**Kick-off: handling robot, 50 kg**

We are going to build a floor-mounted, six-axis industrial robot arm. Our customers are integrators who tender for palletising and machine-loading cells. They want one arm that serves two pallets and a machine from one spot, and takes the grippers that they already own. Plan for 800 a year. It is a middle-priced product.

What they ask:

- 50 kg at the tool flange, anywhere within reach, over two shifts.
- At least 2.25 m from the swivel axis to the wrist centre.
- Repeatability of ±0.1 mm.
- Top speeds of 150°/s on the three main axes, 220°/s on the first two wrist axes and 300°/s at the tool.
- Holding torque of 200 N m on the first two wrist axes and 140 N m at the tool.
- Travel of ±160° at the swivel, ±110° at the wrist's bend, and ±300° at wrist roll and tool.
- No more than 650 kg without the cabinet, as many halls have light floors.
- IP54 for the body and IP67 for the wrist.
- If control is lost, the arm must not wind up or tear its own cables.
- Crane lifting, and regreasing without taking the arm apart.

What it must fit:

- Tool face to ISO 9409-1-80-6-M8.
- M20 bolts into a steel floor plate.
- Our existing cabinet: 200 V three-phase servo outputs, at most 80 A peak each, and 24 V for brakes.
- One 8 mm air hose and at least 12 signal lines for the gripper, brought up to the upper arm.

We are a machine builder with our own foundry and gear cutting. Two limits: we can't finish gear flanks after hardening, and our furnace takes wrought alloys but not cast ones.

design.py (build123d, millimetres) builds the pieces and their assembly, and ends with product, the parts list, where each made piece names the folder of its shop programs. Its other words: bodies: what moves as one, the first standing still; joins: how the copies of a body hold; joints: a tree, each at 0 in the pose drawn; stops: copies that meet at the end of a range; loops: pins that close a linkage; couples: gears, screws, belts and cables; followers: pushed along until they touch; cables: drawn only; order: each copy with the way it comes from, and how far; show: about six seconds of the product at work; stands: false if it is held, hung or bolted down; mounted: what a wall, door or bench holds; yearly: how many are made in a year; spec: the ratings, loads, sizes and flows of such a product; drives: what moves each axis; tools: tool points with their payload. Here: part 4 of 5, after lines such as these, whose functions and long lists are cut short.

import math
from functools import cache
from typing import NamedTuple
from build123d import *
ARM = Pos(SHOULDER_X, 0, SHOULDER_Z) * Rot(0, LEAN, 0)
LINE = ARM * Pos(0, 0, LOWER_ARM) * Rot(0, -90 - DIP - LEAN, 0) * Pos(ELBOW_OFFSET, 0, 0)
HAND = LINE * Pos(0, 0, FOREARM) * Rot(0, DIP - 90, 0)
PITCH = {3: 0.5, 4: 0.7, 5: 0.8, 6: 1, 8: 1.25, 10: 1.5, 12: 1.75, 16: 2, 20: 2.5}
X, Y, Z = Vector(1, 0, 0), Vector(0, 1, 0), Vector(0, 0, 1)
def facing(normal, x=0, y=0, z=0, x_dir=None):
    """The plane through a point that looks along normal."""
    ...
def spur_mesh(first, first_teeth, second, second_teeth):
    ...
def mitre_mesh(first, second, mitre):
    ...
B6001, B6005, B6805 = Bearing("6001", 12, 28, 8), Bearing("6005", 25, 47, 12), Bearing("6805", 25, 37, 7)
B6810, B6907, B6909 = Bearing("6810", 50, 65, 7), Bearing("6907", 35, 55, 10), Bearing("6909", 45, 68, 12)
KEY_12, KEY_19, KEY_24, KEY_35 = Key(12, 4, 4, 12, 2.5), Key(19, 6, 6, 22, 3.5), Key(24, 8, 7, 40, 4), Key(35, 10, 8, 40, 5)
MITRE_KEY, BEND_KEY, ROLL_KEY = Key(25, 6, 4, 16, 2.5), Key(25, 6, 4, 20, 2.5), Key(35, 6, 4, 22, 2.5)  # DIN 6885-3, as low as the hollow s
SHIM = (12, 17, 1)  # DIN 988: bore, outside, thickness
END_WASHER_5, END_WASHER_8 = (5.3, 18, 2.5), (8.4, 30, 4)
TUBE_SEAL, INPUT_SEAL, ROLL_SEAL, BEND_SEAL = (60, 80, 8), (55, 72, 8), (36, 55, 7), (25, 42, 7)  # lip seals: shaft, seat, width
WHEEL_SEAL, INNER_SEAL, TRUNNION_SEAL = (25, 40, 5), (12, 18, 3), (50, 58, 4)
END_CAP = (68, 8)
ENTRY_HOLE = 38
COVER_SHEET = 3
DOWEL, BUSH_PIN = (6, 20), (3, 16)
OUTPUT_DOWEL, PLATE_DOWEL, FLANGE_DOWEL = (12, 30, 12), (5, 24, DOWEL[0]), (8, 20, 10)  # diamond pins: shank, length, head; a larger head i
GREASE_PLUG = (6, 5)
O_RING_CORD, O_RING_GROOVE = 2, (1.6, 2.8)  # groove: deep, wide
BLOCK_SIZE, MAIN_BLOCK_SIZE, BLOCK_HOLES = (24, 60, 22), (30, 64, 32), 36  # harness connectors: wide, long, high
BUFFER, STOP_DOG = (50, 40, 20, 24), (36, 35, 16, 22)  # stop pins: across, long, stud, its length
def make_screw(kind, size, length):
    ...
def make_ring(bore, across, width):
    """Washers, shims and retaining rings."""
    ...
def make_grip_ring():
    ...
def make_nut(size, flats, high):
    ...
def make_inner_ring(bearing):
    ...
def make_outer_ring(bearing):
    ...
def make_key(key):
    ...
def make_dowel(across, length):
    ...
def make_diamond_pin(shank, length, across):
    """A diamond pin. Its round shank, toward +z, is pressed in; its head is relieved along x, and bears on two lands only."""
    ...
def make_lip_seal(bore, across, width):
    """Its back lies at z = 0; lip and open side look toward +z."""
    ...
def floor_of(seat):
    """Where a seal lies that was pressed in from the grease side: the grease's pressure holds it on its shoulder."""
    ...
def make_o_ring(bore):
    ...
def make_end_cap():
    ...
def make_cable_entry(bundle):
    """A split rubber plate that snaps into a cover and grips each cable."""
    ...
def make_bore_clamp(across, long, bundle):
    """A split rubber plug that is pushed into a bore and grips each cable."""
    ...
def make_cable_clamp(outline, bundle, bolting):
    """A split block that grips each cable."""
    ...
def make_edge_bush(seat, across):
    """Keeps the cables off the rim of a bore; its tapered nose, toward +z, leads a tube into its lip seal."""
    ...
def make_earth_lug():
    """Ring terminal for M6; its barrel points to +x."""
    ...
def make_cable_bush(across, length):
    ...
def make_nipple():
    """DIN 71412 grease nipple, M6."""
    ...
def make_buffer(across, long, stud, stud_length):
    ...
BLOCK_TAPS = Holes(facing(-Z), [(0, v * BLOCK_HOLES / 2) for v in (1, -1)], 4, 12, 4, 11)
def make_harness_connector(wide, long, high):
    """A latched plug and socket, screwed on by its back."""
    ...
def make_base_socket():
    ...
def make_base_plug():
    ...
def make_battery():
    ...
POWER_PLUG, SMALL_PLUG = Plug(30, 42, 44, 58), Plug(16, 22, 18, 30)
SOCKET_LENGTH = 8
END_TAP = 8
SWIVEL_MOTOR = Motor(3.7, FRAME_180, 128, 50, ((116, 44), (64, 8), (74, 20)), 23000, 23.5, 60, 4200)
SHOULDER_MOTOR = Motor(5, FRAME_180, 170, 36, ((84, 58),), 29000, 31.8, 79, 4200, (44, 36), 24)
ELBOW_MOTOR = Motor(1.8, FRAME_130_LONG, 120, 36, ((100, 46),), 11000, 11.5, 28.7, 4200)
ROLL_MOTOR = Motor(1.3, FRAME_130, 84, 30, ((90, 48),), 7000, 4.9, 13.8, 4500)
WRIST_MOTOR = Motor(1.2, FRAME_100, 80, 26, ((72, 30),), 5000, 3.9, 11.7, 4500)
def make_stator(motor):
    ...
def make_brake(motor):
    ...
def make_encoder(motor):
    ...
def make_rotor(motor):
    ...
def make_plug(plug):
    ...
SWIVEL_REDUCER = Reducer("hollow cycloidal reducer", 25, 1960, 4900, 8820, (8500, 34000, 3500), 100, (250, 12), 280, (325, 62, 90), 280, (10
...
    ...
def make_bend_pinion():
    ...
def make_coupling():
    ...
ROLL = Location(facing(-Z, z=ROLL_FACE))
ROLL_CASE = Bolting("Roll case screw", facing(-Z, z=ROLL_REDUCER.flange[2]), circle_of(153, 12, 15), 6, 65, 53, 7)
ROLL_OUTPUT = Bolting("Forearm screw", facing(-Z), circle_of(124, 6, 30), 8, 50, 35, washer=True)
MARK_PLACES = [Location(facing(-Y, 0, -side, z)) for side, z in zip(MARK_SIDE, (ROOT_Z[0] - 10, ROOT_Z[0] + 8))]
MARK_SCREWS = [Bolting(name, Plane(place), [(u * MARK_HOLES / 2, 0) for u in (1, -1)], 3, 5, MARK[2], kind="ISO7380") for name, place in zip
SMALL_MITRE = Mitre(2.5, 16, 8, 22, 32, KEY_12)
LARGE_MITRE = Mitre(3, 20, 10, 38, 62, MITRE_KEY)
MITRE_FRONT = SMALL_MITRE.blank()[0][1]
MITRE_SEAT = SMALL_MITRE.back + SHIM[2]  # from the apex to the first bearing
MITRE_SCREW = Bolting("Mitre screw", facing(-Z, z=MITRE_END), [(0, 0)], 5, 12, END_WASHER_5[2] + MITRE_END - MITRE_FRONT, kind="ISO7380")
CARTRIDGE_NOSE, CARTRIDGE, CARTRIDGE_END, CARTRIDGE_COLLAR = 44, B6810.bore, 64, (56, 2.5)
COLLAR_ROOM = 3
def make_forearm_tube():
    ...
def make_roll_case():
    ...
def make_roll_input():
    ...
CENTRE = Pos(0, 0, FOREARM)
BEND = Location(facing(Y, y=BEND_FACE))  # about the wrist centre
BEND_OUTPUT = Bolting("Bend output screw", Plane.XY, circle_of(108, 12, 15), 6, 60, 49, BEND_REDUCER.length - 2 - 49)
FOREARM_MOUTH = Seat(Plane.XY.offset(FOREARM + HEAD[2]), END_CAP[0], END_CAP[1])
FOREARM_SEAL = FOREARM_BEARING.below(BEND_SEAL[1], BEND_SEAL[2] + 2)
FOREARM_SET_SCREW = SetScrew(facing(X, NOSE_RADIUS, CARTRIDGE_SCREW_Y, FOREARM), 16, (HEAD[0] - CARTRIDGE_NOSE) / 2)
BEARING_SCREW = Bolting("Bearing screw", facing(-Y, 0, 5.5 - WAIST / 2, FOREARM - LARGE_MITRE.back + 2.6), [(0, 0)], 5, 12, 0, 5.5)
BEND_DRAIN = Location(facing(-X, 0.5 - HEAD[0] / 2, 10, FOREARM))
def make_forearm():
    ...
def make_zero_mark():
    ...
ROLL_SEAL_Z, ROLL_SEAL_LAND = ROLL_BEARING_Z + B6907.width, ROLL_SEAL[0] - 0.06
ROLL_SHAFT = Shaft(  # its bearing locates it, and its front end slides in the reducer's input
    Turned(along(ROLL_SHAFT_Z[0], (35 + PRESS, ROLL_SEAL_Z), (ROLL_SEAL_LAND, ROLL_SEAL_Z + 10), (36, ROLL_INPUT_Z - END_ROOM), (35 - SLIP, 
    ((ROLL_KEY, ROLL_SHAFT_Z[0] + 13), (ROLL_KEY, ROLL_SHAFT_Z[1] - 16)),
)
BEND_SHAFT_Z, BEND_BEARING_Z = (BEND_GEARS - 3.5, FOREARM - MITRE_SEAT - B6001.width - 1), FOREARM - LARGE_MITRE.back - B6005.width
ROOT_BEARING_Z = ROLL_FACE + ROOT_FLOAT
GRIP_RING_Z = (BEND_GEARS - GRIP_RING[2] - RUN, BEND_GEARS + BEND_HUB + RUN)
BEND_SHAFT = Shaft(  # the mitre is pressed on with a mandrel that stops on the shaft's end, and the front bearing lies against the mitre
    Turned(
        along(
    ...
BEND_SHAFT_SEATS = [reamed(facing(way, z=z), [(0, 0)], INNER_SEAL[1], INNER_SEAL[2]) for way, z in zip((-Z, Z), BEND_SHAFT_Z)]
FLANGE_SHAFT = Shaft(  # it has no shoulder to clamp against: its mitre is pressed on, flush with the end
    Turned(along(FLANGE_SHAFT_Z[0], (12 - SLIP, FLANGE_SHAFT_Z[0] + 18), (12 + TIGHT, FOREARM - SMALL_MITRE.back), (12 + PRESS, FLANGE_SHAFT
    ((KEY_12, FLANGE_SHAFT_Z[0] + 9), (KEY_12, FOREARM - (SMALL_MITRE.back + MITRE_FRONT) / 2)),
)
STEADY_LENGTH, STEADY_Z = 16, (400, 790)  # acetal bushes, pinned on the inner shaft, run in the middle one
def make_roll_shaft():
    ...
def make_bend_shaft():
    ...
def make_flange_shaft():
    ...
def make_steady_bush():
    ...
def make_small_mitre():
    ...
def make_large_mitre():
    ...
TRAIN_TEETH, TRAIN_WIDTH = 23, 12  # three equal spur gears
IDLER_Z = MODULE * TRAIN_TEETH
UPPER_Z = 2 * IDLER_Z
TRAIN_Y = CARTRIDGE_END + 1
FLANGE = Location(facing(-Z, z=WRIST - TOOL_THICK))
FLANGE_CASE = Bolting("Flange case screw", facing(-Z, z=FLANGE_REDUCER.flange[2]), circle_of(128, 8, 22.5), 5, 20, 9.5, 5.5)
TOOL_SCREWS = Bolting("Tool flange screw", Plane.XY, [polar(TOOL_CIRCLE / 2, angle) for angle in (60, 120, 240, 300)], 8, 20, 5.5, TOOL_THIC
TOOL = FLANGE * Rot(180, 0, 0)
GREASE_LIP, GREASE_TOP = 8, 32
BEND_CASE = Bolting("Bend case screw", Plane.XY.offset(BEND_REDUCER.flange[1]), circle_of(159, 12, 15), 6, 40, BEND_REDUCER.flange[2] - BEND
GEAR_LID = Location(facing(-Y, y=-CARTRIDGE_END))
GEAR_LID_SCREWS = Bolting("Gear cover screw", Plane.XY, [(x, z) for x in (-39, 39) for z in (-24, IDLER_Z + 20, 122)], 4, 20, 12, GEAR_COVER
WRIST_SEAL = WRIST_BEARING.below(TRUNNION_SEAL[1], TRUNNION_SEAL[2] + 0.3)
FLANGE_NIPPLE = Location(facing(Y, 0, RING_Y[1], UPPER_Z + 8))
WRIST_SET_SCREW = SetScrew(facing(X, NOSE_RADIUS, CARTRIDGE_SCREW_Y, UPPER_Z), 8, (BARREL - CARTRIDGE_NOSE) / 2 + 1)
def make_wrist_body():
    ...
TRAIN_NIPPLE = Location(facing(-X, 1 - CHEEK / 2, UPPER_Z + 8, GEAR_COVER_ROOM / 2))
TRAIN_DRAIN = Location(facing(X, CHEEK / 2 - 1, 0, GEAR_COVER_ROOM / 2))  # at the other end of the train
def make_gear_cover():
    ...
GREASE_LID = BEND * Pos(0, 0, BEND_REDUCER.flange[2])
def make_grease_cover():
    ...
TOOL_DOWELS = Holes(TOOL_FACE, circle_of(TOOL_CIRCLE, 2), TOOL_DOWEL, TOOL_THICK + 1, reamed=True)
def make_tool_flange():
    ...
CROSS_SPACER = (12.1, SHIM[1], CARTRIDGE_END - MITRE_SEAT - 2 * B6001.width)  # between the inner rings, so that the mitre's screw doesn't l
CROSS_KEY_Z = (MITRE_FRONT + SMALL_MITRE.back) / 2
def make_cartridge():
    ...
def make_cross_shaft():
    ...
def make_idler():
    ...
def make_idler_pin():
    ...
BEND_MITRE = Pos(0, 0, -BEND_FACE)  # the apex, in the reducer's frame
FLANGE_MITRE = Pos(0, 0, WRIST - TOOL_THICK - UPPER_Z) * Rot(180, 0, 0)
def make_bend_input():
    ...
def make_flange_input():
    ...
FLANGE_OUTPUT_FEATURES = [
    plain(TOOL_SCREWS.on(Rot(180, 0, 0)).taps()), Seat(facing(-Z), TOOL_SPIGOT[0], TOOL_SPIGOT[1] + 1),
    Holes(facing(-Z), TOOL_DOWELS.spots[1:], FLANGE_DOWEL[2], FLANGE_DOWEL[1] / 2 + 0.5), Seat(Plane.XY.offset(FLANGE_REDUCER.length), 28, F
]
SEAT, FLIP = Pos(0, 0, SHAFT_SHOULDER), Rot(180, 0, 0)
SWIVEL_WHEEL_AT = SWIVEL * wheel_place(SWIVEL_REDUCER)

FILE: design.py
SWIVEL_ROTOR, SWIVEL_STAGE = spur_mesh(SWIVEL_WHEEL_AT, SWIVEL_TEETH, SWIVEL_MOTOR_AT, MAIN_PINION)
ELBOW_WHEEL_AT = ARM * ELBOW * wheel_place(ELBOW_REDUCER)
ELBOW_ROTOR, ELBOW_STAGE = spur_mesh(ELBOW_WHEEL_AT, ELBOW_TEETH, ARM * ELBOW_MOTOR_AT, ELBOW_PINION_TEETH)
ROLL_ROTOR, ROLL_STAGE = spur_mesh(LINE, WRIST_TEETH, LINE * ROLL_MOTOR_AT, ROLL_PINION_TEETH)
BEND_INPUT = LINE * CENTRE * BEND
BEND_SHAFT_MITRE, BEND_MITRE_STAGE = mitre_mesh(BEND_INPUT * BEND_MITRE, LINE * CENTRE * FLIP, LARGE_MITRE)
BEND_SHAFT_AT = BEND_SHAFT_MITRE * FLIP * CENTRE.inverse()
BEND_ROTOR, BEND_STAGE = spur_mesh(BEND_SHAFT_AT, WRIST_TEETH, LINE * BEND_MOTOR_AT, BEND_PINION_TEETH)
INPUT_MITRE = HAND * FLANGE * FLANGE_MITRE
UPPER_AXLE, IDLER_AXLE, LOWER_AXLE = (HAND * Location(facing(-Y, z=z)) for z in (UPPER_Z, IDLER_Z, 0))
UPPER_CROSS, UPPER_STAGE = mitre_mesh(INPUT_MITRE, UPPER_AXLE, SMALL_MITRE)
IDLER_AT, IDLER_STAGE = spur_mesh(UPPER_CROSS, TRAIN_TEETH, IDLER_AXLE, TRAIN_TEETH)
LOWER_CROSS, LOWER_STAGE = spur_mesh(IDLER_AT, TRAIN_TEETH, LOWER_AXLE, TRAIN_TEETH)
FLANGE_SHAFT_MITRE, FLANGE_MITRE_STAGE = mitre_mesh(LOWER_CROSS, LINE * CENTRE * FLIP, SMALL_MITRE)
FLANGE_SHAFT_AT = FLANGE_SHAFT_MITRE * FLIP * CENTRE.inverse()
FLANGE_ROTOR = FLANGE_SHAFT_AT * Pos(0, 0, GEAR_PLATE_Z)
SMALL_MITRES = [INPUT_MITRE, UPPER_CROSS, LOWER_CROSS, FLANGE_SHAFT_MITRE]


def up(place, z):
    return place * Pos(0, 0, z)


# Motors: place, and the turn of its power and encoder plugs away from the shaft's direction
MOTORS = {
    "Swivel": (SWIVEL_MOTOR, SWIVEL_MOTOR_AT, (0, 75)),
    "Shoulder": (SHOULDER_MOTOR, SHOULDER_MOTOR_AT, (90, 90)),
    "Elbow": (ELBOW_MOTOR, ARM * ELBOW_MOTOR_AT, (0, 30)),
    "Roll": (ROLL_MOTOR, LINE * ROLL_MOTOR_AT, (180, -90)),
    "Bend": (WRIST_MOTOR, LINE * BEND_MOTOR_AT, (-90, -50)),
    "Flange": (WRIST_MOTOR, LINE * FLANGE_MOTOR_AT, (90, 50)),
}
PLUGS = {name: [place * Location(facing(X, *point, Z)) * Rot(0, 0, turn) for point, turn in zip(motor.sockets(), turns)] for name, (motor, place, turns) in MOTORS.items()}
POWER_PLUGS = [PLUGS["Swivel"][0], PLUGS["Shoulder"][0]]
SMALL_PLUGS = [PLUGS["Swivel"][1], PLUGS["Shoulder"][1], *(place for name in ("Elbow", "Roll", "Bend", "Flange") for place in PLUGS[name])]
MAIN_BLOCK, TURRET_BLOCK = (LID * p for p in LID_BLOCKS)
POWER_BLOCKS, SIGNAL_BLOCKS = ([ARM * FAR_LID * arm, LINE * REAR_LID * rear] for arm, rear in zip(FAR_BLOCKS, REAR_BLOCKS))
SOCKETS = [PANEL * Pos(*spot, PANEL_SHEET) for spot in SOCKET_SPOTS]
SHOULDER_ENTRIES = [up(DUCT, COVER_SHEET) * FLIP, ARM * HUB_LID * Rot(0, 0, 180)]
MOTOR_ENTRY, ELBOW_ENTRY = (ARM * FAR_LID * Pos(*spot, COVER_SHEET) * Rot(0, 180, 0) for spot in FAR_ENTRIES)
CASE_CLAMP_AT = LINE * Location(facing(-Y, AXIS_3, CASE_CLAMP_Y + BORE_CLAMP))
TUBES = [up(place, -TUBE_FLANGE[1]) for place in (SWIVEL, ARM * ELBOW)]
EDGE_BUSHES = [*(up(place, TUBE_LENGTH) for place in TUBES), Location(facing(-Z, z=DECK_UNDER))]
OUTPUTS = [(SWIVEL_OUTPUT, SWIVEL), (SHOULDER_OUTPUT, SHOULDER), (ELBOW_OUTPUT, ARM * ELBOW)]
AIR_FITTINGS = [PANEL * Pos(*AIR_INLET, PANEL_SHEET), LINE * USER * Pos(*USER_AIR, USER_BOX[2])]
NIPPLES = [SWIVEL_NIPPLE, SHOULDER_NIPPLE, ARM * ELBOW_NIPPLE, LINE * CASE_NIPPLE, up(HAND * GREASE_LID, GREASE_TOP), HAND * FLANGE_NIPPLE, HAND * GEAR_LID * TRAIN_NIPPLE, LINE * ROLL * ROLL_NIPPLE]
DRAINS = [
    SWIVEL * SWIVEL_OUTLET, SHOULDER * SHOULDER_OUTLET, ARM * ELBOW * ELBOW_OUTLET, LINE * CASE_DRAIN, LINE * BEND_DRAIN, HAND * FLANGE * FLANGE_OUTLET, HAND * GEAR_LID * TRAIN_DRAIN, SHOULDER_VENT,
    LINE * ROLL * ROLL_OUTLET,
]
LEAD_GROMMET_AT = Location(facing(X, LEAD_GROMMET_X, OUTLET[1] / 2 - JUNCTION_NEAR, OUTLET[2]))
RINGS_6001 = [up(FLANGE_SHAFT_MITRE, MITRE_SEAT), *(up(axle, z) for axle in (UPPER_AXLE, LOWER_AXLE) for z in (MITRE_SEAT, CARTRIDGE_END - B6001.width)), up(IDLER_AXLE, TRAIN_Y)]
RINGS_6005 = [up(LINE, BEND_BEARING_Z), up(LINE, ROOT_BEARING_Z)]
RING_6805, RING_6907 = up(LINE, ROLL_GEARS + WHEEL_BEARING[0]), up(LINE, ROLL_BEARING_Z)

RING_6810, RING_6909 = up(LOWER_AXLE, CARTRIDGE_END - COLLAR_ROOM - B6810.width), up(SWIVEL_ROTOR * SEAT, SWIVEL_JOURNAL)
O_RINGS = {"Swivel": (SWIVEL_REDUCER, SWIVEL), "Shoulder": (SHOULDER_REDUCER, SHOULDER), "Elbow": (ELBOW_REDUCER, ARM * ELBOW), "Roll": (ROLL_REDUCER, LINE * ROLL), "Bend": (BEND_REDUCER, HAND * BEND), "Flange": (FLANGE_REDUCER, HAND * FLANGE)}


def o_ring(name):
    reducer, place = O_RINGS[name]
    return up(place, reducer.o_ring[1]) * make_o_ring(reducer.o_ring[0])


if __name__ == "__main__":
    assembly = Compound(children=[
        make_base(),  # Base-1
        PANEL * make_connector_plate(),  # Connector plate-1
        *PANEL_SCREWS.screws(PANEL),  # Connector plate screw
        *[place * make_base_socket() for place in SOCKETS],  # Base socket
        *[place * make_base_plug() for place in SOCKETS],  # Base plug
        *SOCKET_SCREWS.screws(PANEL),  # Socket screw
        *[place * make_air_fitting() for place in AIR_FITTINGS],  # Air fitting
        *[up(place, -wall - AIR_NUT[1]) * make_nut(AIR_THREAD, *AIR_NUT) for place, wall in zip(AIR_FITTINGS, (PANEL_SHEET, USER_BOX_WALL))],  # Air fitting nut
        Pos(*EARTH_SPOT, BOX_TOP) * Rot(0, 0, -90) * make_earth_lug(),  # Earth lug-1
        *EARTH_SCREW.screws(),  # Earth screw
        Pos(*BATTERY_LEAD_SPOT, BOX_TOP) * make_cable_bush(*BATTERY_BUSH),  # Battery lead bush-1
        make_battery_cover(),  # Battery cover-1
        *HOOD_SCREWS.screws(),  # Battery cover screw
        BOARD * make_battery_board(),  # Battery board-1
        *[BOARD * Pos(*spot, -BOARD_SPACER[2]) * make_ring(*BOARD_SPACER) for spot in BOARD_SCREWS.spots],  # Board spacer
        *BOARD_SCREWS.screws(),  # Board screw
        *[Pos(*spot, BOX_TOP) * make_battery() for spot in BATTERY_SPOTS],  # Battery
        *BATTERY_SCREWS.screws(),  # Battery screw
        UPPER_STRAP * make_upper_strap(),  # Upper strap-1
        LOWER_STRAP * make_lower_strap(),  # Lower strap-1
        *STRAP_BOLT.screws(),  # Strap bolt
        *STRAP_SCREW.screws(),  # Strap screw
        up(UPPER_STRAP, STRAP[2]) * make_nut(STRAP_SCREW.size, *STRAP_NUT),  # Strap nut-1
        Pos(*POST_SPOT, FOOT_HEIGHT) * make_transport_post(),  # Transport post-1
        *POST_SCREW.screws(),  # Post screw
        *[place * make_cable_tube() for place in TUBES],  # Cable tube
        *[up(place, sum(TUBE_GROOVE[1:]) / 2) * make_o_ring(TUBE_GROOVE[0]) for place in TUBES],  # Tube O-ring
        *[place * make_edge_bush(TUBE_BORE, CABLE_TUBE) for place in EDGE_BUSHES],  # Edge bush
        BASE_CLAMP_AT * make_cable_clamp(BASE_CLAMP_OUTLINE, PANEL_BUNDLE, BASE_CLAMP_SCREWS),  # Base cable clamp-1
        *[BASE_CLAMP_AT * Pos(*spot, -CLAMP_SPACER[2]) * make_ring(*CLAMP_SPACER) for spot in BASE_CLAMP_SCREWS.spots],  # Clamp spacer
        *BASE_CLAMP_SCREWS.screws(PANEL),  # Base clamp screw
        TURRET_CLAMP_AT * make_cable_clamp(TURRET_CLAMP_OUTLINE, TURRET_BUNDLE, TURRET_CLAMP_SCREWS),  # Turret cable clamp-1
        *TURRET_CLAMP_SCREWS.screws(TURRET_CLAMP_AT),  # Turret clamp screw
        GUIDE * make_stop_guide(),  # Stop guide-1
        GUIDE * make_stop_slider(),  # Stop slider-1
        *GUIDE_SCREWS.screws(GUIDE),  # Stop guide screw
        DOG * make_buffer(*STOP_DOG),  # Stop dog-1
        *[place * Pos(*output_dowel(bolting).spots[0]) * make_diamond_pin(*OUTPUT_DOWEL) for bolting, place in OUTPUTS],  # Output dowel
        CASE_CLAMP_AT * make_bore_clamp(TUBE_BORE, BORE_CLAMP, [(across, u + BUNDLE_SHIFT, v) for across, u, v in ELBOW_BUNDLE]),  # Elbow cable clamp-1
        SWIVEL * reducer_output(SWIVEL_REDUCER, plain(SWIVEL_OUTPUT.taps()), output_dowel(SWIVEL_OUTPUT)),  # Swivel reducer output-1
        SWIVEL * reducer_case(SWIVEL_REDUCER, SWIVEL_CASE.clear(), CASE_OUTLETS["Swivel"]),  # Swivel reducer case-1
        SWIVEL * hollow_input(SWIVEL_REDUCER),  # Swivel reducer input-1
        o_ring("Swivel"),  # Main O-ring-1
        *SWIVEL_OUTPUT.screws(SWIVEL),  # Swivel output screw
        *SWIVEL_CASE.screws(SWIVEL),  # Swivel case screw
        SWIVEL_WHEEL_AT * make_swivel_wheel(),  # Swivel wheel-1
        *WHEEL_SCREWS.screws(SWIVEL_WHEEL_AT) + WHEEL_SCREWS.screws(ELBOW_WHEEL_AT),  # Wheel screw
        make_turret(),  # Turret-1
        *[place * make_lip_seal(*TUBE_SEAL) for place in (floor_of(TURRET_SEAL), ARM * floor_of(ARM_SEAL))],  # Tube seal
        SWIVEL_MOTOR_AT * make_stator(SWIVEL_MOTOR),  # Swivel stator-1
        SWIVEL_MOTOR_AT * make_brake(SWIVEL_MOTOR),  # Swivel brake-1
        SWIVEL_MOTOR_AT * make_encoder(SWIVEL_MOTOR),  # Swivel encoder-1
        SWIVEL_ROTOR * make_rotor(SWIVEL_MOTOR),  # Swivel rotor-1
        *SWIVEL_MOTOR_SCREWS.screws(),  # Swivel motor screw
        SWIVEL_ROTOR * SEAT * make_swivel_pinion(),  # Swivel pinion-1
        *SWIVEL_END_SCREW.screws(SWIVEL_ROTOR * SEAT),  # Swivel pinion screw
        RING_6909 * make_inner_ring(B6909),  # Inner ring 6909-1
        RING_6909 * make_outer_ring(B6909),  # Outer ring 6909-1
        LID * make_junction_lid(),  # Junction lid-1
        *LID_SCREWS.screws(LID),  # Junction lid screw
        MAIN_BLOCK * make_harness_connector(*MAIN_BLOCK_SIZE),  # Main connector-1
        *[place * make_harness_connector(*BLOCK_SIZE) for place in POWER_BLOCKS],  # Harness connector
        *[place * make_harness_connector(*BLOCK_SIZE) for place in (TURRET_BLOCK, *SIGNAL_BLOCKS)],  # Signal connector
        *LID_BLOCK_SCREWS.screws(LID),  # Turret connector screw
        LEAD_GROMMET_AT * make_lead_grommet(),  # Lead grommet-1
        Pos(*BAR_AT) * make_cable_bar(),  # Cable bar-1
        *BAR_SCREWS.screws(),  # Cable bar screw
        DUCT * make_duct_cover(),  # Duct cover-1
        *DUCT_SCREWS.screws(DUCT),  # Duct cover screw
        *[place * make_cable_entry(SHOULDER_BUNDLE) for place in SHOULDER_ENTRIES],  # Shoulder entry
        MOTOR_ENTRY * make_cable_entry(MOTOR_BUNDLE),  # Motor entry-1
        ELBOW_ENTRY * make_cable_entry(ELBOW_BUNDLE),  # Elbow entry-1
        *[Location(facing(Y, x, DUCT_FAR, z)) * make_buffer(*BUFFER) for x, z in BUFFER_SPOTS],  # Stop buffer
        *[place * make_nipple() for place in NIPPLES],  # Grease nipple
        *[place * make_screw("ISO4026", *GREASE_PLUG) for place in DRAINS],  # Grease plug
        *[place * make_plug(POWER_PLUG) for place in POWER_PLUGS],  # Power plug
        *[place * make_plug(SMALL_PLUG) for place in SMALL_PLUGS],  # Small plug
        SHOULDER_MOTOR_AT * make_stator(SHOULDER_MOTOR),  # Shoulder stator-1
        SHOULDER_MOTOR_AT * make_brake(SHOULDER_MOTOR),  # Shoulder brake-1
        SHOULDER_MOTOR_AT * make_encoder(SHOULDER_MOTOR),  # Shoulder encoder-1
        SHOULDER_MOTOR_AT * make_rotor(SHOULDER_MOTOR),  # Shoulder rotor-1
        *SHOULDER_MOTOR_SCREWS.screws(),  # Shoulder motor screw
        floor_of(TURRET_INPUT_SEAL) * make_lip_seal(*INPUT_SEAL),  # Input seal-1
        SHOULDER_MOTOR_AT * SEAT * make_shoulder_input(),  # Shoulder reducer input-1
        *SHOULDER_END_SCREW.screws(SHOULDER_MOTOR_AT * SEAT),  # Input gear screw
        SHOULDER * reducer_case(SHOULDER_REDUCER, SHOULDER_CASE.clear(), CASE_OUTLETS["Shoulder"]),  # Shoulder reducer case-1
        SHOULDER * reducer_output(SHOULDER_REDUCER, plain(SHOULDER_OUTPUT.taps()), output_dowel(SHOULDER_OUTPUT)),  # Shoulder reducer output-1
        o_ring("Shoulder"),  # Main O-ring-2
        *SHOULDER_CASE.screws(SHOULDER),  # Shoulder case screw
        *SHOULDER_OUTPUT.screws(SHOULDER),  # Shoulder output screw
        *SHOULDER_OUTPUT.washers(SHOULDER),  # Shoulder output washer
        ARM * make_lower_arm(),  # Lower arm-1
        ARM * HUB_LID * make_hub_cover(),  # Hub cover-1
        *HUB_LID_SCREWS.screws(ARM * HUB_LID),  # Hub cover screw
        ARM * NEAR_LID * make_arm_cover(),  # Arm cover-1
        *NEAR_LID_SCREWS.screws(ARM * NEAR_LID),  # Arm cover screw
        ARM * FAR_LID * make_harness_cover(),  # Harness cover-1
        *FAR_LID_SCREWS.screws(ARM * FAR_LID),  # Harness cover screw
        *FAR_BLOCK_SCREWS.screws(ARM * FAR_LID),  # Arm connector screw
        ARM * ELBOW_MOTOR_AT * make_stator(ELBOW_MOTOR),  # Elbow stator-1
        ARM * ELBOW_MOTOR_AT * make_brake(ELBOW_MOTOR),  # Elbow brake-1
        ARM * ELBOW_MOTOR_AT * make_encoder(ELBOW_MOTOR),  # Elbow encoder-1
        ELBOW_ROTOR * make_rotor(ELBOW_MOTOR),  # Elbow rotor-1
        *ELBOW_MOTOR_SCREWS.screws(ARM),  # Elbow motor screw
        ELBOW_ROTOR * SEAT * make_elbow_pinion(),  # Elbow pinion-1
        *[up(rotor * SEAT, gear.rim[1]) * make_ring(*END_WASHER_8) for rotor, gear in ((ELBOW_ROTOR, ELBOW_PINION), (ROLL_ROTOR, ROLL_PINION), (BEND_ROTOR, BEND_PINION))],  # Pinion washer
        *ELBOW_END_SCREW.screws(ELBOW_ROTOR * SEAT),  # Elbow pinion screw
        ELBOW_WHEEL_AT * make_elbow_wheel(),  # Elbow wheel-1
        ARM * ELBOW * reducer_case(ELBOW_REDUCER, plain(ELBOW_CASE.taps()), CASE_OUTLETS["Elbow"]),  # Elbow reducer case-1
        ARM * ELBOW * hollow_input(ELBOW_REDUCER),  # Elbow reducer input-1
        ARM * ELBOW * reducer_output(ELBOW_REDUCER, ELBOW_OUTPUT.clear(), output_dowel(ELBOW_OUTPUT)),  # Elbow reducer output-1
        o_ring("Elbow"),  # Elbow O-ring-1
        *ELBOW_CASE.screws(ARM * ELBOW),  # Elbow case screw
        *ELBOW_CASE.washers(ARM * ELBOW),  # Elbow case washer
        *ELBOW_OUTPUT.screws(ARM * ELBOW),  # Elbow output screw
        LINE * make_elbow_housing(),  # Elbow housing-1
        LINE * REAR_LID * make_rear_cover(),  # Rear cover-1
        *REAR_LID_SCREWS.screws(LINE * REAR_LID),  # Rear cover screw
        *REAR_BLOCK_SCREWS.screws(LINE * REAR_LID),  # Elbow connector screw
        LINE * USER * make_user_box(),  # User box-1
        *USER_SCREWS.screws(LINE * USER),  # User box screw
        LINE * USER * Pos(*USER_SOCKET, USER_BOX[2]) * make_user_socket(),  # User socket-1
        *USER_SOCKET_SCREWS.screws(LINE * USER),  # User socket screw
        LINE * LEAD_BUSH_AT * make_cable_bush(*LEAD_BUSH),  # Cable bush-1
        LINE * make_gear_plate(),  # Gear plate-1
        *GEAR_PLATE_SCREWS.screws(LINE),  # Gear plate screw
        *[LINE * Location(holes.at) * Pos(*holes.spots[0], -DOWEL[1] / 2) * make_dowel(*DOWEL) for holes in (CASE_DOWELS, CASE_TUBE_DOWEL)],  # Dowel
        LINE * Location(CASE_DOWELS.at) * Pos(*CASE_DOWELS.spots[1]) * make_diamond_pin(*PLATE_DOWEL),  # Gear plate dowel-1
        LINE * ROLL_MOTOR_AT * make_stator(ROLL_MOTOR),  # Roll stator-1
        LINE * ROLL_MOTOR_AT * make_brake(ROLL_MOTOR),  # Roll brake-1
        LINE * ROLL_MOTOR_AT * make_encoder(ROLL_MOTOR),  # Roll encoder-1
        ROLL_ROTOR * make_rotor(ROLL_MOTOR),  # Roll rotor-1
        *ROLL_MOTOR_SCREWS.screws(LINE),  # Roll motor screw
        ROLL_ROTOR * SEAT * make_roll_pinion(),  # Roll pinion-1
        *ROLL_END_SCREW.screws(ROLL_ROTOR * SEAT),  # Roll pinion screw
        *[LINE * place * make_stator(WRIST_MOTOR) for place in (BEND_MOTOR_AT, FLANGE_MOTOR_AT)],  # Wrist stator
        *[LINE * place * make_brake(WRIST_MOTOR) for place in (BEND_MOTOR_AT, FLANGE_MOTOR_AT)],  # Wrist brake
        *[LINE * place * make_encoder(WRIST_MOTOR) for place in (BEND_MOTOR_AT, FLANGE_MOTOR_AT)],  # Wrist encoder
        *[place * make_rotor(WRIST_MOTOR) for place in (BEND_ROTOR, FLANGE_ROTOR)],  # Wrist rotor
        *BEND_MOTOR_SCREWS.screws(LINE),  # Bend motor screw
        *FLANGE_MOTOR_SCREWS.screws(LINE),  # Flange motor screw
        BEND_ROTOR * SEAT * make_bend_pinion(),  # Bend pinion-1
        *BEND_END_SCREW.screws(BEND_ROTOR * SEAT),  # Bend pinion screw
        FLANGE_ROTOR * SEAT * make_coupling(),  # Coupling-1
        COUPLING_SCREW.screw(FLANGE_ROTOR * SEAT),  # Coupling screw-1
        up(LINE, ROLL_GEARS) * make_roll_wheel(),  # Roll wheel-1
        up(BEND_SHAFT_AT, BEND_GEARS) * make_bend_wheel(),  # Bend wheel-1
        *[up(BEND_SHAFT_AT, z) * make_grip_ring() for z in GRIP_RING_Z],  # Grip ring
        LINE * make_roll_shaft(),  # Roll shaft-1
        BEND_SHAFT_AT * make_bend_shaft(),  # Bend shaft-1
        FLANGE_SHAFT_AT * make_flange_shaft(),  # Flange shaft-1
        *[up(LINE, z) * make_key(key) for key, z in ROLL_SHAFT.keys],  # Roll key
        up(BEND_SHAFT_AT, BEND_SHAFT.keys[0][1]) * make_key(BEND_KEY),  # Bend key-1
        up(BEND_SHAFT_AT, BEND_SHAFT.keys[1][1]) * make_key(MITRE_KEY),  # Mitre key-1
        up(LINE, ROLL_SEAL_Z + ROLL_SEAL[2]) * FLIP * make_lip_seal(ROLL_SEAL_LAND, *ROLL_SEAL[1:]),  # Roll seal-1
        up(LINE, ROLL_GEARS + WHEEL_SEAL[2]) * FLIP * make_lip_seal(*WHEEL_SEAL),  # Wheel seal-1
        LINE * floor_of(FOREARM_SEAL) * make_lip_seal(*BEND_SEAL),  # Bend seal-1
        *[BEND_SHAFT_AT * floor_of(seat) * make_lip_seal(*INNER_SEAL) for seat in BEND_SHAFT_SEATS],  # Inner seal
        HAND * floor_of(WRIST_SEAL) * make_lip_seal(*TRUNNION_SEAL),  # Trunnion seal-1
        *[place * make_key(KEY_12) for place in (*(up(FLANGE_SHAFT_AT, z) for _, z in FLANGE_SHAFT.keys), *(up(mitre, CROSS_KEY_Z) for mitre in (UPPER_CROSS, LOWER_CROSS, INPUT_MITRE)))],  # Small key
        *[up(FLANGE_SHAFT_AT, z) * make_steady_bush() for z in STEADY_Z],  # Steady bush
        *[FLANGE_SHAFT_AT * Location(facing(X, -BUSH_PIN[1] / 2, 0, z + STEADY_LENGTH / 2)) * make_dowel(*BUSH_PIN) for z in STEADY_Z],  # Bush pin
        RING_6907 * make_inner_ring(B6907),  # Inner ring 6907-1
        RING_6907 * make_outer_ring(B6907),  # Outer ring 6907-1
        RING_6805 * make_inner_ring(B6805),  # Inner ring 6805-1
        RING_6805 * make_outer_ring(B6805),  # Outer ring 6805-1
        *[place * make_inner_ring(B6005) for place in RINGS_6005],  # Inner ring 6005
        *[place * make_outer_ring(B6005) for place in RINGS_6005],  # Outer ring 6005
        *[place * make_inner_ring(B6001) for place in RINGS_6001],  # Inner ring 6001
        *[place * make_outer_ring(B6001) for place in RINGS_6001],  # Outer ring 6001
        RING_6810 * make_inner_ring(B6810),  # Inner ring 6810-1
        RING_6810 * make_outer_ring(B6810),  # Outer ring 6810-1
        LINE * make_forearm_tube(),  # Forearm tube-1
        *TUBE_SCREWS.screws(LINE),  # Tube screw
        *TUBE_SCREWS.washers(LINE),  # Tube washer
        LINE * ROLL * make_roll_case(),  # Roll reducer case-1
        LINE * ROLL * make_roll_input(),  # Roll reducer input-1
        LINE * ROLL * reducer_output(ROLL_REDUCER, plain(ROLL_OUTPUT.taps())),  # Roll reducer output-1
        o_ring("Roll"),  # Roll O-ring-1
        *ROLL_CASE.screws(LINE * ROLL),  # Roll case screw
        LINE * make_forearm(),  # Forearm-1
        *ROLL_OUTPUT.screws(LINE * ROLL),  # Forearm screw
        *ROLL_OUTPUT.washers(LINE * ROLL),  # Forearm washer
        *[LINE * place * make_zero_mark() for place in MARK_PLACES],  # Zero mark
        *MARK_SCREWS[0].screws(LINE),  # Fixed mark screw
        *MARK_SCREWS[1].screws(LINE),  # Moving mark screw
        LINE * Location(FOREARM_MOUTH.at) * make_end_cap(),  # End cap-1

        *[place * make_large_mitre() for place in (BEND_INPUT * BEND_MITRE, BEND_SHAFT_MITRE)],  # Large mitre
        *[place * make_small_mitre() for place in SMALL_MITRES],  # Small mitre
        *[up(place, MITRE_FRONT - END_WASHER_5[2]) * make_ring(*END_WASHER_5) for place in SMALL_MITRES],  # Mitre washer
        *[screw for place in SMALL_MITRES for screw in MITRE_SCREW.screws(place)],  # Mitre screw
        *[place * make_ring(*SHIM) for place in (*(up(mitre, SMALL_MITRE.back) for mitre in SMALL_MITRES), up(IDLER_AXLE, CARTRIDGE_END))],  # Shim
        *[place * make_cartridge() for place in (UPPER_AXLE, LOWER_AXLE)],  # Cartridge
        WRIST_SET_SCREW.screw(HAND),  # Wrist set screw-1
        FOREARM_SET_SCREW.screw(LINE),  # Forearm set screw-1
        *BEARING_SCREW.screws(LINE),  # Bearing screw
        *[up(place, MITRE_SEAT + B6001.width) * make_ring(*CROSS_SPACER) for place in (UPPER_CROSS, LOWER_CROSS)],  # Cross spacer
        *[place * make_cross_shaft() for place in (UPPER_CROSS, LOWER_CROSS)],  # Cross shaft
        IDLER_AT * make_idler(),  # Idler-1
        IDLER_AXLE * make_idler_pin(),  # Idler pin-1
        HAND * make_wrist_body(),  # Wrist body-1
        HAND * GEAR_LID * make_gear_cover(),  # Gear cover-1
        *GEAR_LID_SCREWS.screws(HAND * GEAR_LID),  # Gear cover screw
        HAND * BEND * reducer_case(BEND_REDUCER, BEND_CASE.clear()),  # Bend reducer case-1
        BEND_INPUT * make_bend_input(),  # Bend reducer input-1
        BEND_INPUT * reducer_output(BEND_REDUCER, BEND_OUTPUT.clear()),  # Bend reducer output-1
        o_ring("Bend"),  # Bend O-ring-1
        *BEND_OUTPUT.screws(BEND_INPUT),  # Bend output screw
        HAND * GREASE_LID * make_grease_cover(),  # Grease cover-1
        *BEND_CASE.screws(HAND * BEND),  # Bend case screw
        HAND * FLANGE * reducer_case(FLANGE_REDUCER, FLANGE_CASE.clear(), CASE_OUTLETS["Flange"]),  # Flange reducer case-1
        HAND * FLANGE * make_flange_input(),  # Flange reducer input-1
        HAND * FLANGE * reducer_output(FLANGE_REDUCER, *FLANGE_OUTPUT_FEATURES),  # Flange reducer output-1
        o_ring("Flange"),  # Flange O-ring-1
        *FLANGE_CASE.screws(HAND * FLANGE),  # Flange case screw
        HAND * TOOL * make_tool_flange(),  # Tool flange-1
        HAND * TOOL * Pos(*TOOL_DOWELS.spots[1]) * make_diamond_pin(*FLANGE_DOWEL),  # Flange dowel-1
        *TOOL_SCREWS.screws(HAND * TOOL),  # Tool flange screw
    ])


# ================================================================ product
CREAM, BLACK, OLIVE, DARK = "#d6d4c6 paint", "#1c1d20 paint", "#45462f paint", "#2e2826 paint"
IRON, CAST_ALLOY, ALLOY, SHEET = "ductile iron", "aluminium A356", "aluminium 6061-T6", "mild steel S235"
GEAR_STEEL, SHAFT_STEEL = "case-hardening steel 16MnCr5", "steel C45"
# The aluminium castings go out to be solution-treated and aged (T6) before they are machined, as the shop's furnace takes only wrought alloys
MADE = {
    (IRON, CREAM): ["Base", "Turret"],
    (CAST_ALLOY, CREAM): ["Lower arm", "Elbow housing", "Forearm tube", "Forearm", "Wrist body", "Rear cover"],
    (ALLOY, CREAM): ["Junction lid", "User box", "Gear cover", "Grease cover"],
    (ALLOY, "aluminium"): ["Gear plate"],
    (SHEET, CREAM): ["Connector plate", "Battery cover", "Cable bar", "Duct cover", "Hub cover", "Arm cover", "Harness cover"],
    (SHEET, DARK): ["Upper strap", "Lower strap", "Transport post"],
    (SHEET, "steel"): ["Cable tube"],
    (GEAR_STEEL, "steel"): ["Swivel wheel", "Swivel pinion", "Elbow wheel", "Elbow pinion", "Roll wheel", "Roll pinion", "Bend wheel", "Bend pinion", "Large mitre", "Small mitre", "Cross shaft", "Idler"],
    (SHAFT_STEEL, "steel"): ["Roll shaft", "Bend shaft", "Flange shaft", "Coupling", "Cartridge", "Idler pin", "Stop slider"],
    (SHAFT_STEEL, CREAM): ["Stop guide"],
    (SHAFT_STEEL, "#8a6a28 zinc"): ["Tool flange"],
    ("stainless steel 304", "stainless steel"): ["Zero mark"],
    ("acetal (POM)", "white plastic"): ["Steady bush"],
    ("FR4", "green"): ["Battery board"],
}
# Screws on reducers, gears and motors are class 12.9. They are set with thread locker, which also seals those that enter a grease room.
# On cast aluminium they have hardened washers, and are tightened to 90 kN (M16), 40 kN (M10) and 25 kN (M8)
BLACK_SCREWS = [
    SOCKET_SCREWS, BOARD_SCREWS, BATTERY_SCREWS, SWIVEL_OUTPUT, SWIVEL_CASE, WHEEL_SCREWS, SWIVEL_END_SCREW, SHOULDER_END_SCREW, SHOULDER_OUTPUT, ELBOW_END_SCREW, ELBOW_OUTPUT,
    USER_SOCKET_SCREWS, GEAR_PLATE_SCREWS, ROLL_END_SCREW, BEND_END_SCREW, BEND_MOTOR_SCREWS, FLANGE_MOTOR_SCREWS, TUBE_SCREWS, ROLL_CASE, MITRE_SCREW, BEND_OUTPUT, TOOL_SCREWS,
    STRAP_BOLT, STRAP_SCREW, POST_SCREW, *MARK_SCREWS, BASE_CLAMP_SCREWS, TURRET_CLAMP_SCREWS, GUIDE_SCREWS,
]
BRIGHT_SCREWS = [SWIVEL_MOTOR_SCREWS, SHOULDER_MOTOR_SCREWS, ELBOW_MOTOR_SCREWS, ROLL_MOTOR_SCREWS, EARTH_SCREW]
PAINTED_SCREWS = [
    PANEL_SCREWS, HOOD_SCREWS, LID_SCREWS, LID_BLOCK_SCREWS, BAR_SCREWS, DUCT_SCREWS, SHOULDER_CASE, HUB_LID_SCREWS, NEAR_LID_SCREWS, FAR_LID_SCREWS, FAR_BLOCK_SCREWS, ELBOW_CASE,
    REAR_LID_SCREWS, REAR_BLOCK_SCREWS, USER_SCREWS, ROLL_OUTPUT, GEAR_LID_SCREWS, BEND_CASE, FLANGE_CASE, BEARING_SCREW,
]
SET_SCREWS = {"Coupling screw": COUPLING_SCREW, "Wrist set screw": WRIST_SET_SCREW, "Forearm set screw": FOREARM_SET_SCREW}


def thread(male, across, pitch, start, end):
    return {"male": male, "d": across, "pitch": pitch, "from": [round(v, 3) for v in start], "to": [round(v, 3) for v in end]}


def threads(*sets):
    """The tapped holes of a bought unit."""
    return [thread(False, holes.tap, PITCH[holes.tap], *(holes.at.from_local_coords((*spot, z)) for z in (0, -holes.tapped))) for holes in sets for spot in holes.spots]


def bought(name, finish, material, grams=None, threads=None, **more):
    return {"bought": name, "finish": finish, "material": material, **({"grams": round(grams)} if grams else {}), **({"threads": threads} if threads else {}), **more}


def motor_pieces(name, motor):
    label = f"AC servo motor 200 V {motor.kilowatts} kW {motor.rated} N m, to {motor.rpm} rpm, with shaft seal, thermal switch, 24 V brake of {1.2 * motor.rated:.0f} N m and absolute encoder"
    power, signal = ([thread(True, plug.thread, 1, point, point + X * SOCKET_LENGTH)] for plug, point in zip((motor.frame.plug, SMALL_PLUG), motor.sockets()))
    return {
        f"{name} stator": bought(label, BLACK, "steel", 0.58 * motor.grams, power),
        f"{name} brake": bought(label, BLACK, "steel", 0.16 * motor.grams),
        f"{name} encoder": bought(label, BLACK, "aluminium", 0.04 * motor.grams, signal),
        f"{name} rotor": bought(label, "steel", "steel", 0.22 * motor.grams, threads(motor.end_tap()._replace(tap=END_TAP, tapped=motor.end_tap().depth))),
    }


def reducer_pieces(name, reducer, case=(), output=(), input=()):
    return {
        f"{name} reducer case": bought(reducer.label, CREAM, "steel", reducer.grams[0], threads(*case, *([CASE_OUTLETS[name]] if name in CASE_OUTLETS else []))),
        f"{name} reducer output": bought(reducer.label, "steel", "steel", reducer.grams[1], threads(*output)),
        f"{name} reducer input": bought(reducer.label, "steel", "steel", reducer.grams[2], threads(*input)),
    }


def o_ring_piece(groove):
    """The next smaller size, stretched into its groove."""
    return bought(f"O-ring {int(groove)} x {O_RING_CORD} NBR", "black rubber", "rubber NBR")


def cable_grip(across, bundle):
    return bought(f"split cable grommet {across} with strain relief, for cables of " + ", ".join(str(cable[0]) for cable in bundle), "black rubber", "rubber EPDM")


def cable_clamp(bundle, grams):
    return bought("split cable clamp with rubber inserts, strain relief for cables of " + ", ".join(str(cable[0]) for cable in bundle), "black plastic", "PA6", grams)


def seal_piece(size, rubber="NBR"):
    return bought("shaft seal {} x {} x {} ".format(*size) + rubber, "black rubber", f"rubber {rubber}")


def stop_pin(size, grams):
    stud = thread(True, size[2], PITCH[size[2]], (0, 0, 0), (0, 0, -size[3]))
    return bought("steel stop pin with collar and polyurethane sleeve {} x {}, M{} stud of class 12.9".format(*size), "black rubber", "steel", grams, [stud])


def bearing_piece(b):
    if b in (B6005, B6805):
        return {"bought": f"BEARING {b.number}"}
    return bought(f"sealed ball bearing {b.number}{' C3' * (b in (B6001, B6907))}, {b.bore} x {b.across} x {b.width}", "steel", "steel")


def plug_piece(plug, poles):
    return bought(f"keyed angled servo plug, {poles}", OLIVE, "aluminium", plug.across * 3, [thread(False, plug.thread, 1, (0, 0, 0), (0, 0, SOCKET_LENGTH))])


pieces = {
    **{name: {"folder": name.lower().replace(" ", "_"), "material": material, "finish": finish} for (material, finish), names in MADE.items() for name in names},
    **{
        screws.name: {"bought": f"{screws.kind} M{screws.size}x{screws.length}", "finish": finish}
        for group, finish in ((BLACK_SCREWS, "blackened steel"), (BRIGHT_SCREWS, "zinc steel"), (PAINTED_SCREWS, CREAM)) for screws in group
    },
    **{
        screws.name.replace("screw", "washer"): {"bought": f"ISO7089 M{screws.size}", "finish": finish}
        for group, finish in ((BLACK_SCREWS, "blackened steel"), (PAINTED_SCREWS, CREAM)) for screws in group if screws.washer
    },
    **{f"{ring} ring {b.number}": bearing_piece(b) for b in (B6001, B6005, B6805, B6810, B6907, B6909) for ring in ("Inner", "Outer")},
    **motor_pieces("Swivel", SWIVEL_MOTOR), **motor_pieces("Shoulder", SHOULDER_MOTOR), **motor_pieces("Elbow", ELBOW_MOTOR), **motor_pieces("Roll", ROLL_MOTOR), **motor_pieces("Wrist", WRIST_MOTOR),
    **reducer_pieces("Swivel", SWIVEL_REDUCER, output=[SWIVEL_OUTPUT.taps()], input=[WHEEL_SCREWS.on(wheel_place(SWIVEL_REDUCER)).taps()]),
    **reducer_pieces("Shoulder", SHOULDER_REDUCER, output=[SHOULDER_OUTPUT.taps()]),
    **reducer_pieces("Elbow", ELBOW_REDUCER, case=[ELBOW_CASE.taps()], input=[WHEEL_SCREWS.on(wheel_place(ELBOW_REDUCER)).taps()]),
    **reducer_pieces("Roll", ROLL_REDUCER, case=[MARK_SCREWS[0].on(ROLL.inverse()).taps(), ROLL_GREASE_WAY], output=[ROLL_OUTPUT.taps()]),
    **reducer_pieces("Bend", BEND_REDUCER),
    **reducer_pieces("Flange", FLANGE_REDUCER, output=[TOOL_SCREWS.on(FLIP).taps()], input=[MITRE_SCREW.on(FLANGE_MITRE).taps()]),
    **{f"{name} O-ring": o_ring_piece(reducer.o_ring[0]) for name, reducer in (("Main", SWIVEL_REDUCER), ("Elbow", ELBOW_REDUCER), ("Roll", ROLL_REDUCER), ("Bend", BEND_REDUCER), ("Flange", FLANGE_REDUCER))},
    "Tube seal": seal_piece(TUBE_SEAL), "Roll seal": seal_piece(ROLL_SEAL), "Wheel seal": seal_piece(WHEEL_SEAL), "Bend seal": seal_piece(BEND_SEAL),
    "Input seal": seal_piece(INPUT_SEAL, "FKM"), "Inner seal": seal_piece(INNER_SEAL), "Trunnion seal": seal_piece(TRUNNION_SEAL),
    "End cap": bought("steel-cored sealing cap {} x {}".format(*END_CAP), CREAM, "rubber NBR"),
    "Tube O-ring": o_ring_piece(TUBE_GROOVE[0]),
    "Shoulder entry": cable_grip(ENTRY_HOLE, SHOULDER_BUNDLE), "Motor entry": cable_grip(ENTRY_HOLE, MOTOR_BUNDLE), "Elbow entry": cable_grip(ENTRY_HOLE, ELBOW_BUNDLE),
    "Base cable clamp": cable_clamp(PANEL_BUNDLE, 120), "Turret cable clamp": cable_clamp(TURRET_BUNDLE, 90),
    "Clamp spacer": bought("spacer {} x {} x {}".format(*CLAMP_SPACER), "zinc steel", "steel"),
    "Edge bush": bought(f"polyurethane edge bush for a bore of {TUBE_BORE}", "black rubber", "TPU"),
    "Elbow cable clamp": cable_grip(TUBE_BORE, ELBOW_BUNDLE), "Lead grommet": cable_grip(OUTLET[0], OUTLET_BUNDLE),
    **{name: bought(f"cable bush {across}", "black rubber", "rubber EPDM") for name, (across, _) in (("Cable bush", LEAD_BUSH), ("Battery lead bush", BATTERY_BUSH))},
    "Earth lug": bought("ring terminal M6, 6 mm2", "tin", "copper"),
    "Grease plug": bought("taper screw plug M6", "zinc steel", "steel", 1, [thread(True, 6, PITCH[6], (0, 0, 0), (0, 0, -GREASE_PLUG[1]))]),
    **{name: {"bought": f"ISO4026 M{screw.size}x{screw.length}"} for name, screw in SET_SCREWS.items()},
    "Strap nut": {"bought": f"ISO4032 M{STRAP_SCREW.size}", "finish": "blackened steel"},
    "Bush pin": {"bought": "ISO2338 {}x{}".format(*BUSH_PIN)},
    "Stop buffer": stop_pin(BUFFER, 400), "Stop dog": stop_pin(STOP_DOG, 200),
    "Grease nipple": bought("grease nipple DIN 71412 M6", "zinc steel", "steel", 3, [thread(True, 6, PITCH[6], (0, 0, 0), (0, 0, -5.5))]),
    "Air fitting": bought("self-sealing bulkhead air coupling M12 for 8 mm hose", "nickel", "brass", 40, [thread(True, AIR_THREAD, PITCH[AIR_THREAD], (0, 0, 0), (0, 0, -AIR_STEM))]),
    "Air fitting nut": {"bought": f"ISO4032 M{AIR_THREAD}"},
    # Modules of the three base connectors: 8 x 40 A and 12 x 10 A; 16 x 16 A (40 A peak) and 12 x 10 A; 75 signal poles
    **{name: bought("keyed modular industrial connector 10B for three modules, 400 V, to 40 A, 80 A peak", "#b9b9b4 paint", "aluminium", grams) for name, grams in (("Base socket", 180), ("Base plug", 260))},
    "Main connector": bought("keyed harness connector, 8 poles of 600 V 40 A, 80 A peak, and 4 brake poles", "white plastic", "PA6", 110, threads(BLOCK_TAPS)),
    "Harness connector": bought("keyed harness connector, 24 poles of 250 V 15 A, 30 A peak", "white plastic", "PA6", 45, threads(BLOCK_TAPS)),
    "Signal connector": bought("keyed harness connector, 60 signal poles", "white plastic", "PA6", 45, threads(BLOCK_TAPS)),
    "User socket": bought("round user socket, 17 poles, with cap", BLACK, "aluminium", 50),
    "Power plug": plug_piece(POWER_PLUG, "power, earth and brake, 80 A peak"),
    "Small plug": plug_piece(SMALL_PLUG, "9 poles, 30 A peak"),
    "Battery": bought("primary lithium battery pack 3.6 V 2.4 Ah with protection fuse", "black plastic", "ABS", 45),
    "Board spacer": bought("spacer 3.2 x 6 x 8", "white plastic", "PA6"),
    "Pinion washer": bought("hardened shaft-end washer {} x {} x {}".format(*END_WASHER_8), "blackened steel", "steel"),
    "Mitre washer": bought("hardened shaft-end washer {} x {} x {}".format(*END_WASHER_5), "blackened steel", "steel"),
    "Cross spacer": bought("ground spacer 12 x {} x {}".format(*CROSS_SPACER[1:]), "steel", "steel"),
    "Shim": bought("shim DIN 988 {} x {} x {}".format(*SHIM), "steel", "steel"),
    "Grip ring": bought("spring clip, retaining ring for a grooveless shaft 25 x 1.75", "blackened steel", "spring steel", flexible=True),
    **{f"{name} key": bought(f"parallel key DIN 6885-3 {key.width} x {key.height} x {key.length}", "steel", "steel") for name, key in (("Roll", ROLL_KEY), ("Bend", BEND_KEY), ("Mitre", MITRE_KEY))},
    "Small key": bought("parallel key DIN 6885 4 x 4 x 12", "steel", "steel"),
    "Dowel": {"bought": "ISO2338 {}x{}".format(*DOWEL)},
    **{
        name: bought("hardened diamond locating pin {} x {}, shank m6, head {}".format(*size), "steel", "steel")
        for name, size in (("Output dowel", OUTPUT_DOWEL), ("Gear plate dowel", PLATE_DOWEL), ("Flange dowel", FLANGE_DOWEL))
    },
}


def named(name, *numbers):
    return [f"{name}-{k}" for k in numbers or (1,)]


def span(name, first, last):
    return named(name, *range(first, last + 1))


def one_each(*names):
    return [f"{name}-1" for name in names]


def screws(*boltings):
    return [copy for bolting in boltings for copy in bolting.copies() + bolting.washer_copies()]


def motor(name, k=1):
    """The fixed parts of a motor."""
    return [f"{name} {part}-{k}" for part in ("stator", "brake", "encoder")]


def rings(bearing, k=1):
    return [f"{ring} ring {bearing.number}-{k}" for ring in ("Inner", "Outer")]


def inner(bearing, *numbers):
    return named(f"Inner ring {bearing.number}", *numbers)


def outer(bearing, *numbers):
    return named(f"Outer ring {bearing.number}", *numbers)


def mitre_set(k):
    return [f"{name}-{k}" for name in ("Shim", "Mitre washer", "Mitre screw")]


def listed(vector):
    return [round(v, 9) + 0.0 for v in vector]


bodies = {
    "base": one_each("Base"),
    "turret": [
        *one_each("Turret", "Swivel reducer case", "Shoulder reducer case", "Tube seal", "Input seal", "Junction lid", "Lead grommet", "Cable bar", "Duct cover", "Shoulder entry"),
        *motor("Swivel"), *motor("Shoulder"), *outer(B6909), *one_each("Main connector", "Signal connector", "Turret cable clamp", "Stop dog"), "Grease plug-8",
        *(copy for name in ("Main O-ring", "Stop buffer", "Grease nipple", "Grease plug", "Power plug", "Small plug") for copy in named(name, 1, 2)),
        *screws(SWIVEL_CASE, SWIVEL_MOTOR_SCREWS, SHOULDER_MOTOR_SCREWS, SHOULDER_CASE, LID_SCREWS, LID_BLOCK_SCREWS, BAR_SCREWS, DUCT_SCREWS, TURRET_CLAMP_SCREWS),
    ],
    "stop slider": one_each("Stop slider"),
    "swivel wheel": [*one_each("Swivel reducer input", "Swivel wheel"), *span("Wheel screw", 1, 8)],
    "swivel rotor": [*one_each("Swivel rotor", "Swivel pinion", "Swivel pinion screw"), *inner(B6909)],
    "shoulder rotor": one_each("Shoulder rotor", "Shoulder reducer input", "Input gear screw"),
    "lower arm": [
        *one_each("Lower arm", "Shoulder reducer output", "Hub cover", "Arm cover", "Harness cover", "Elbow reducer case", "Elbow O-ring", "Motor entry", "Elbow entry"), *motor("Elbow"),
        "Tube seal-2", "Grease nipple-3", "Grease plug-3", "Shoulder entry-2", "Harness connector-1", "Signal connector-2", "Output dowel-2", *named("Small plug", 3, 4),
        *screws(SHOULDER_OUTPUT, HUB_LID_SCREWS, NEAR_LID_SCREWS, FAR_LID_SCREWS, FAR_BLOCK_SCREWS, ELBOW_MOTOR_SCREWS, ELBOW_CASE),
    ],
    "elbow wheel": [*one_each("Elbow reducer input", "Elbow wheel"), *span("Wheel screw", 9, 16)],
    "elbow rotor": one_each("Elbow rotor", "Elbow pinion", "Pinion washer", "Elbow pinion screw"),
    "elbow": [
        *one_each("Elbow housing", "Elbow reducer output", "Rear cover", "User box", "User socket", "Cable bush", "Gear plate", "Forearm tube", "Roll reducer case", "Roll O-ring", "Zero mark", "Elbow cable clamp"),
        "Cable tube-2", "Tube O-ring-2", "Edge bush-2", "Output dowel-3", "Roll seal-1", "Air fitting-2", "Air fitting nut-2", *named("Grease nipple", 4, 8), *named("Grease plug", 4, 9),
        *motor("Roll"), *motor("Wrist", 1), *motor("Wrist", 2), *outer(B6907), *named("Dowel", 1, 2), "Gear plate dowel-1", "Harness connector-2", "Signal connector-3", *span("Small plug", 5, 10),
        *screws(ELBOW_OUTPUT, REAR_LID_SCREWS, REAR_BLOCK_SCREWS, USER_SCREWS, USER_SOCKET_SCREWS, GEAR_PLATE_SCREWS, ROLL_MOTOR_SCREWS, BEND_MOTOR_SCREWS, FLANGE_MOTOR_SCREWS, TUBE_SCREWS, ROLL_CASE, MARK_SCREWS[0]),
    ],
    "roll shaft": [*one_each("Roll shaft", "Roll wheel", "Roll reducer input", "Wheel seal"), *named("Roll key", 1, 2), *inner(B6907), *outer(B6805)],
    "roll rotor": [*one_each("Roll rotor", "Roll pinion", "Roll pinion screw"), "Pinion washer-2"],
    "forearm": [
        *one_each("Forearm", "Roll reducer output", "End cap", "Bend reducer output", "Forearm set screw", "Bend seal"), "Grease plug-5", "Zero mark-2", "Cartridge-2", *outer(B6005, 1, 2), *outer(B6001, 4, 5), *inner(B6810),
        *screws(ROLL_OUTPUT, MARK_SCREWS[1], BEND_OUTPUT, BEARING_SCREW),
    ],
    "bend input": one_each("Bend reducer input", "Large mitre"),
    "bend shaft": ["Bend shaft-1", "Large mitre-2", "Bend key-1", "Mitre key-1", *named("Grip ring", 1, 2), *named("Inner seal", 1, 2), *inner(B6005, 1, 2), *inner(B6805), *outer(B6001, 1)],
    "bend wheel": one_each("Bend wheel"),
    "bend rotor": [*one_each("Wrist rotor", "Bend pinion", "Bend pinion screw"), "Pinion washer-3"],
    "wrist": [
        *one_each("Wrist body", "Gear cover", "Grease cover", "Bend reducer case", "Bend O-ring", "Flange reducer case", "Flange O-ring", "Cartridge", "Idler pin", "Wrist set screw", "Trunnion seal"),
        *span("Grease nipple", 5, 7), *named("Grease plug", 6, 7), "Shim-5",
        *outer(B6810), *outer(B6001, 2, 3), *inner(B6001, 6), *screws(GEAR_LID_SCREWS, BEND_CASE, FLANGE_CASE),
    ],
    "flange": [*one_each("Tool flange", "Flange reducer output", "Flange dowel"), *screws(TOOL_SCREWS)],
    "flange input": [*one_each("Flange reducer input", "Small mitre"), "Small key-5", *mitre_set(1)],
    "upper cross": ["Cross shaft-1", "Small mitre-2", "Small key-3", "Cross spacer-1", *mitre_set(2), *inner(B6001, 2, 3)],
    "idler": ["Idler-1", *outer(B6001, 6)],
    "lower cross": ["Cross shaft-2", "Small key-4", "Cross spacer-2", *mitre_set(3), *inner(B6001, 4, 5)],
    "lower mitre": ["Small mitre-3"],
    "flange shaft": [
        *one_each("Flange shaft", "Coupling", "Coupling screw"), "Wrist rotor-2", "Small mitre-4", *mitre_set(4), *inner(B6001, 1),
        *(copy for name in ("Small key", "Steady bush", "Bush pin") for copy in named(name, 1, 2)),
    ],
}

PRESSED = {
    "Base-1": ["Edge bush-3", "Battery lead bush-1"], "Cable tube-1": ["Edge bush-1"], "Cable tube-2": ["Edge bush-2"], "Turret-1": ["Tube seal-1", "Input seal-1"], "Swivel pinion-1": inner(B6909),
    **{f"{name} reducer output-1": [f"Output dowel-{k + 1}"] for k, name in enumerate(("Swivel", "Shoulder", "Elbow"))}, "Lower arm-1": ["Tube seal-2"],
    "Elbow housing-1": [*named("Dowel", 1, 2), "Cable bush-1", "Elbow cable clamp-1", "Roll seal-1", *outer(B6907)], "Roll shaft-1": ["Roll wheel-1", *inner(B6907)], "Roll wheel-1": ["Wheel seal-1", *outer(B6805)],
    "Gear plate-1": ["Gear plate dowel-1"], "Forearm-1": ["End cap-1", "Cartridge-2", "Bend seal-1"],
    "Bend reducer input-1": ["Large mitre-1"], "Bend shaft-1": ["Large mitre-2", *inner(B6005, 1, 2), *named("Inner seal", 1, 2)], "Large mitre-2": outer(B6001, 1),
    "Wrist body-1": ["Cartridge-1", "Idler pin-1", "Trunnion seal-1", *outer(B6810)], "Idler-1": outer(B6001, 6),
    "Cross shaft-1": inner(B6001, 2, 3), "Cross shaft-2": inner(B6001, 4, 5),
    "Flange shaft-1": [*named("Steady bush", 1, 2), *named("Bush pin", 1, 2), "Small mitre-4", *inner(B6001, 1)], "Tool flange-1": ["Flange dowel-1"],
}
SNAPPED = {"Duct cover-1": ["Shoulder entry-1"], "Hub cover-1": ["Shoulder entry-2"], "Harness cover-1": one_each("Motor entry", "Elbow entry")}
CLAMPED = {"Bend shaft-1": named("Grip ring", 1, 2)}
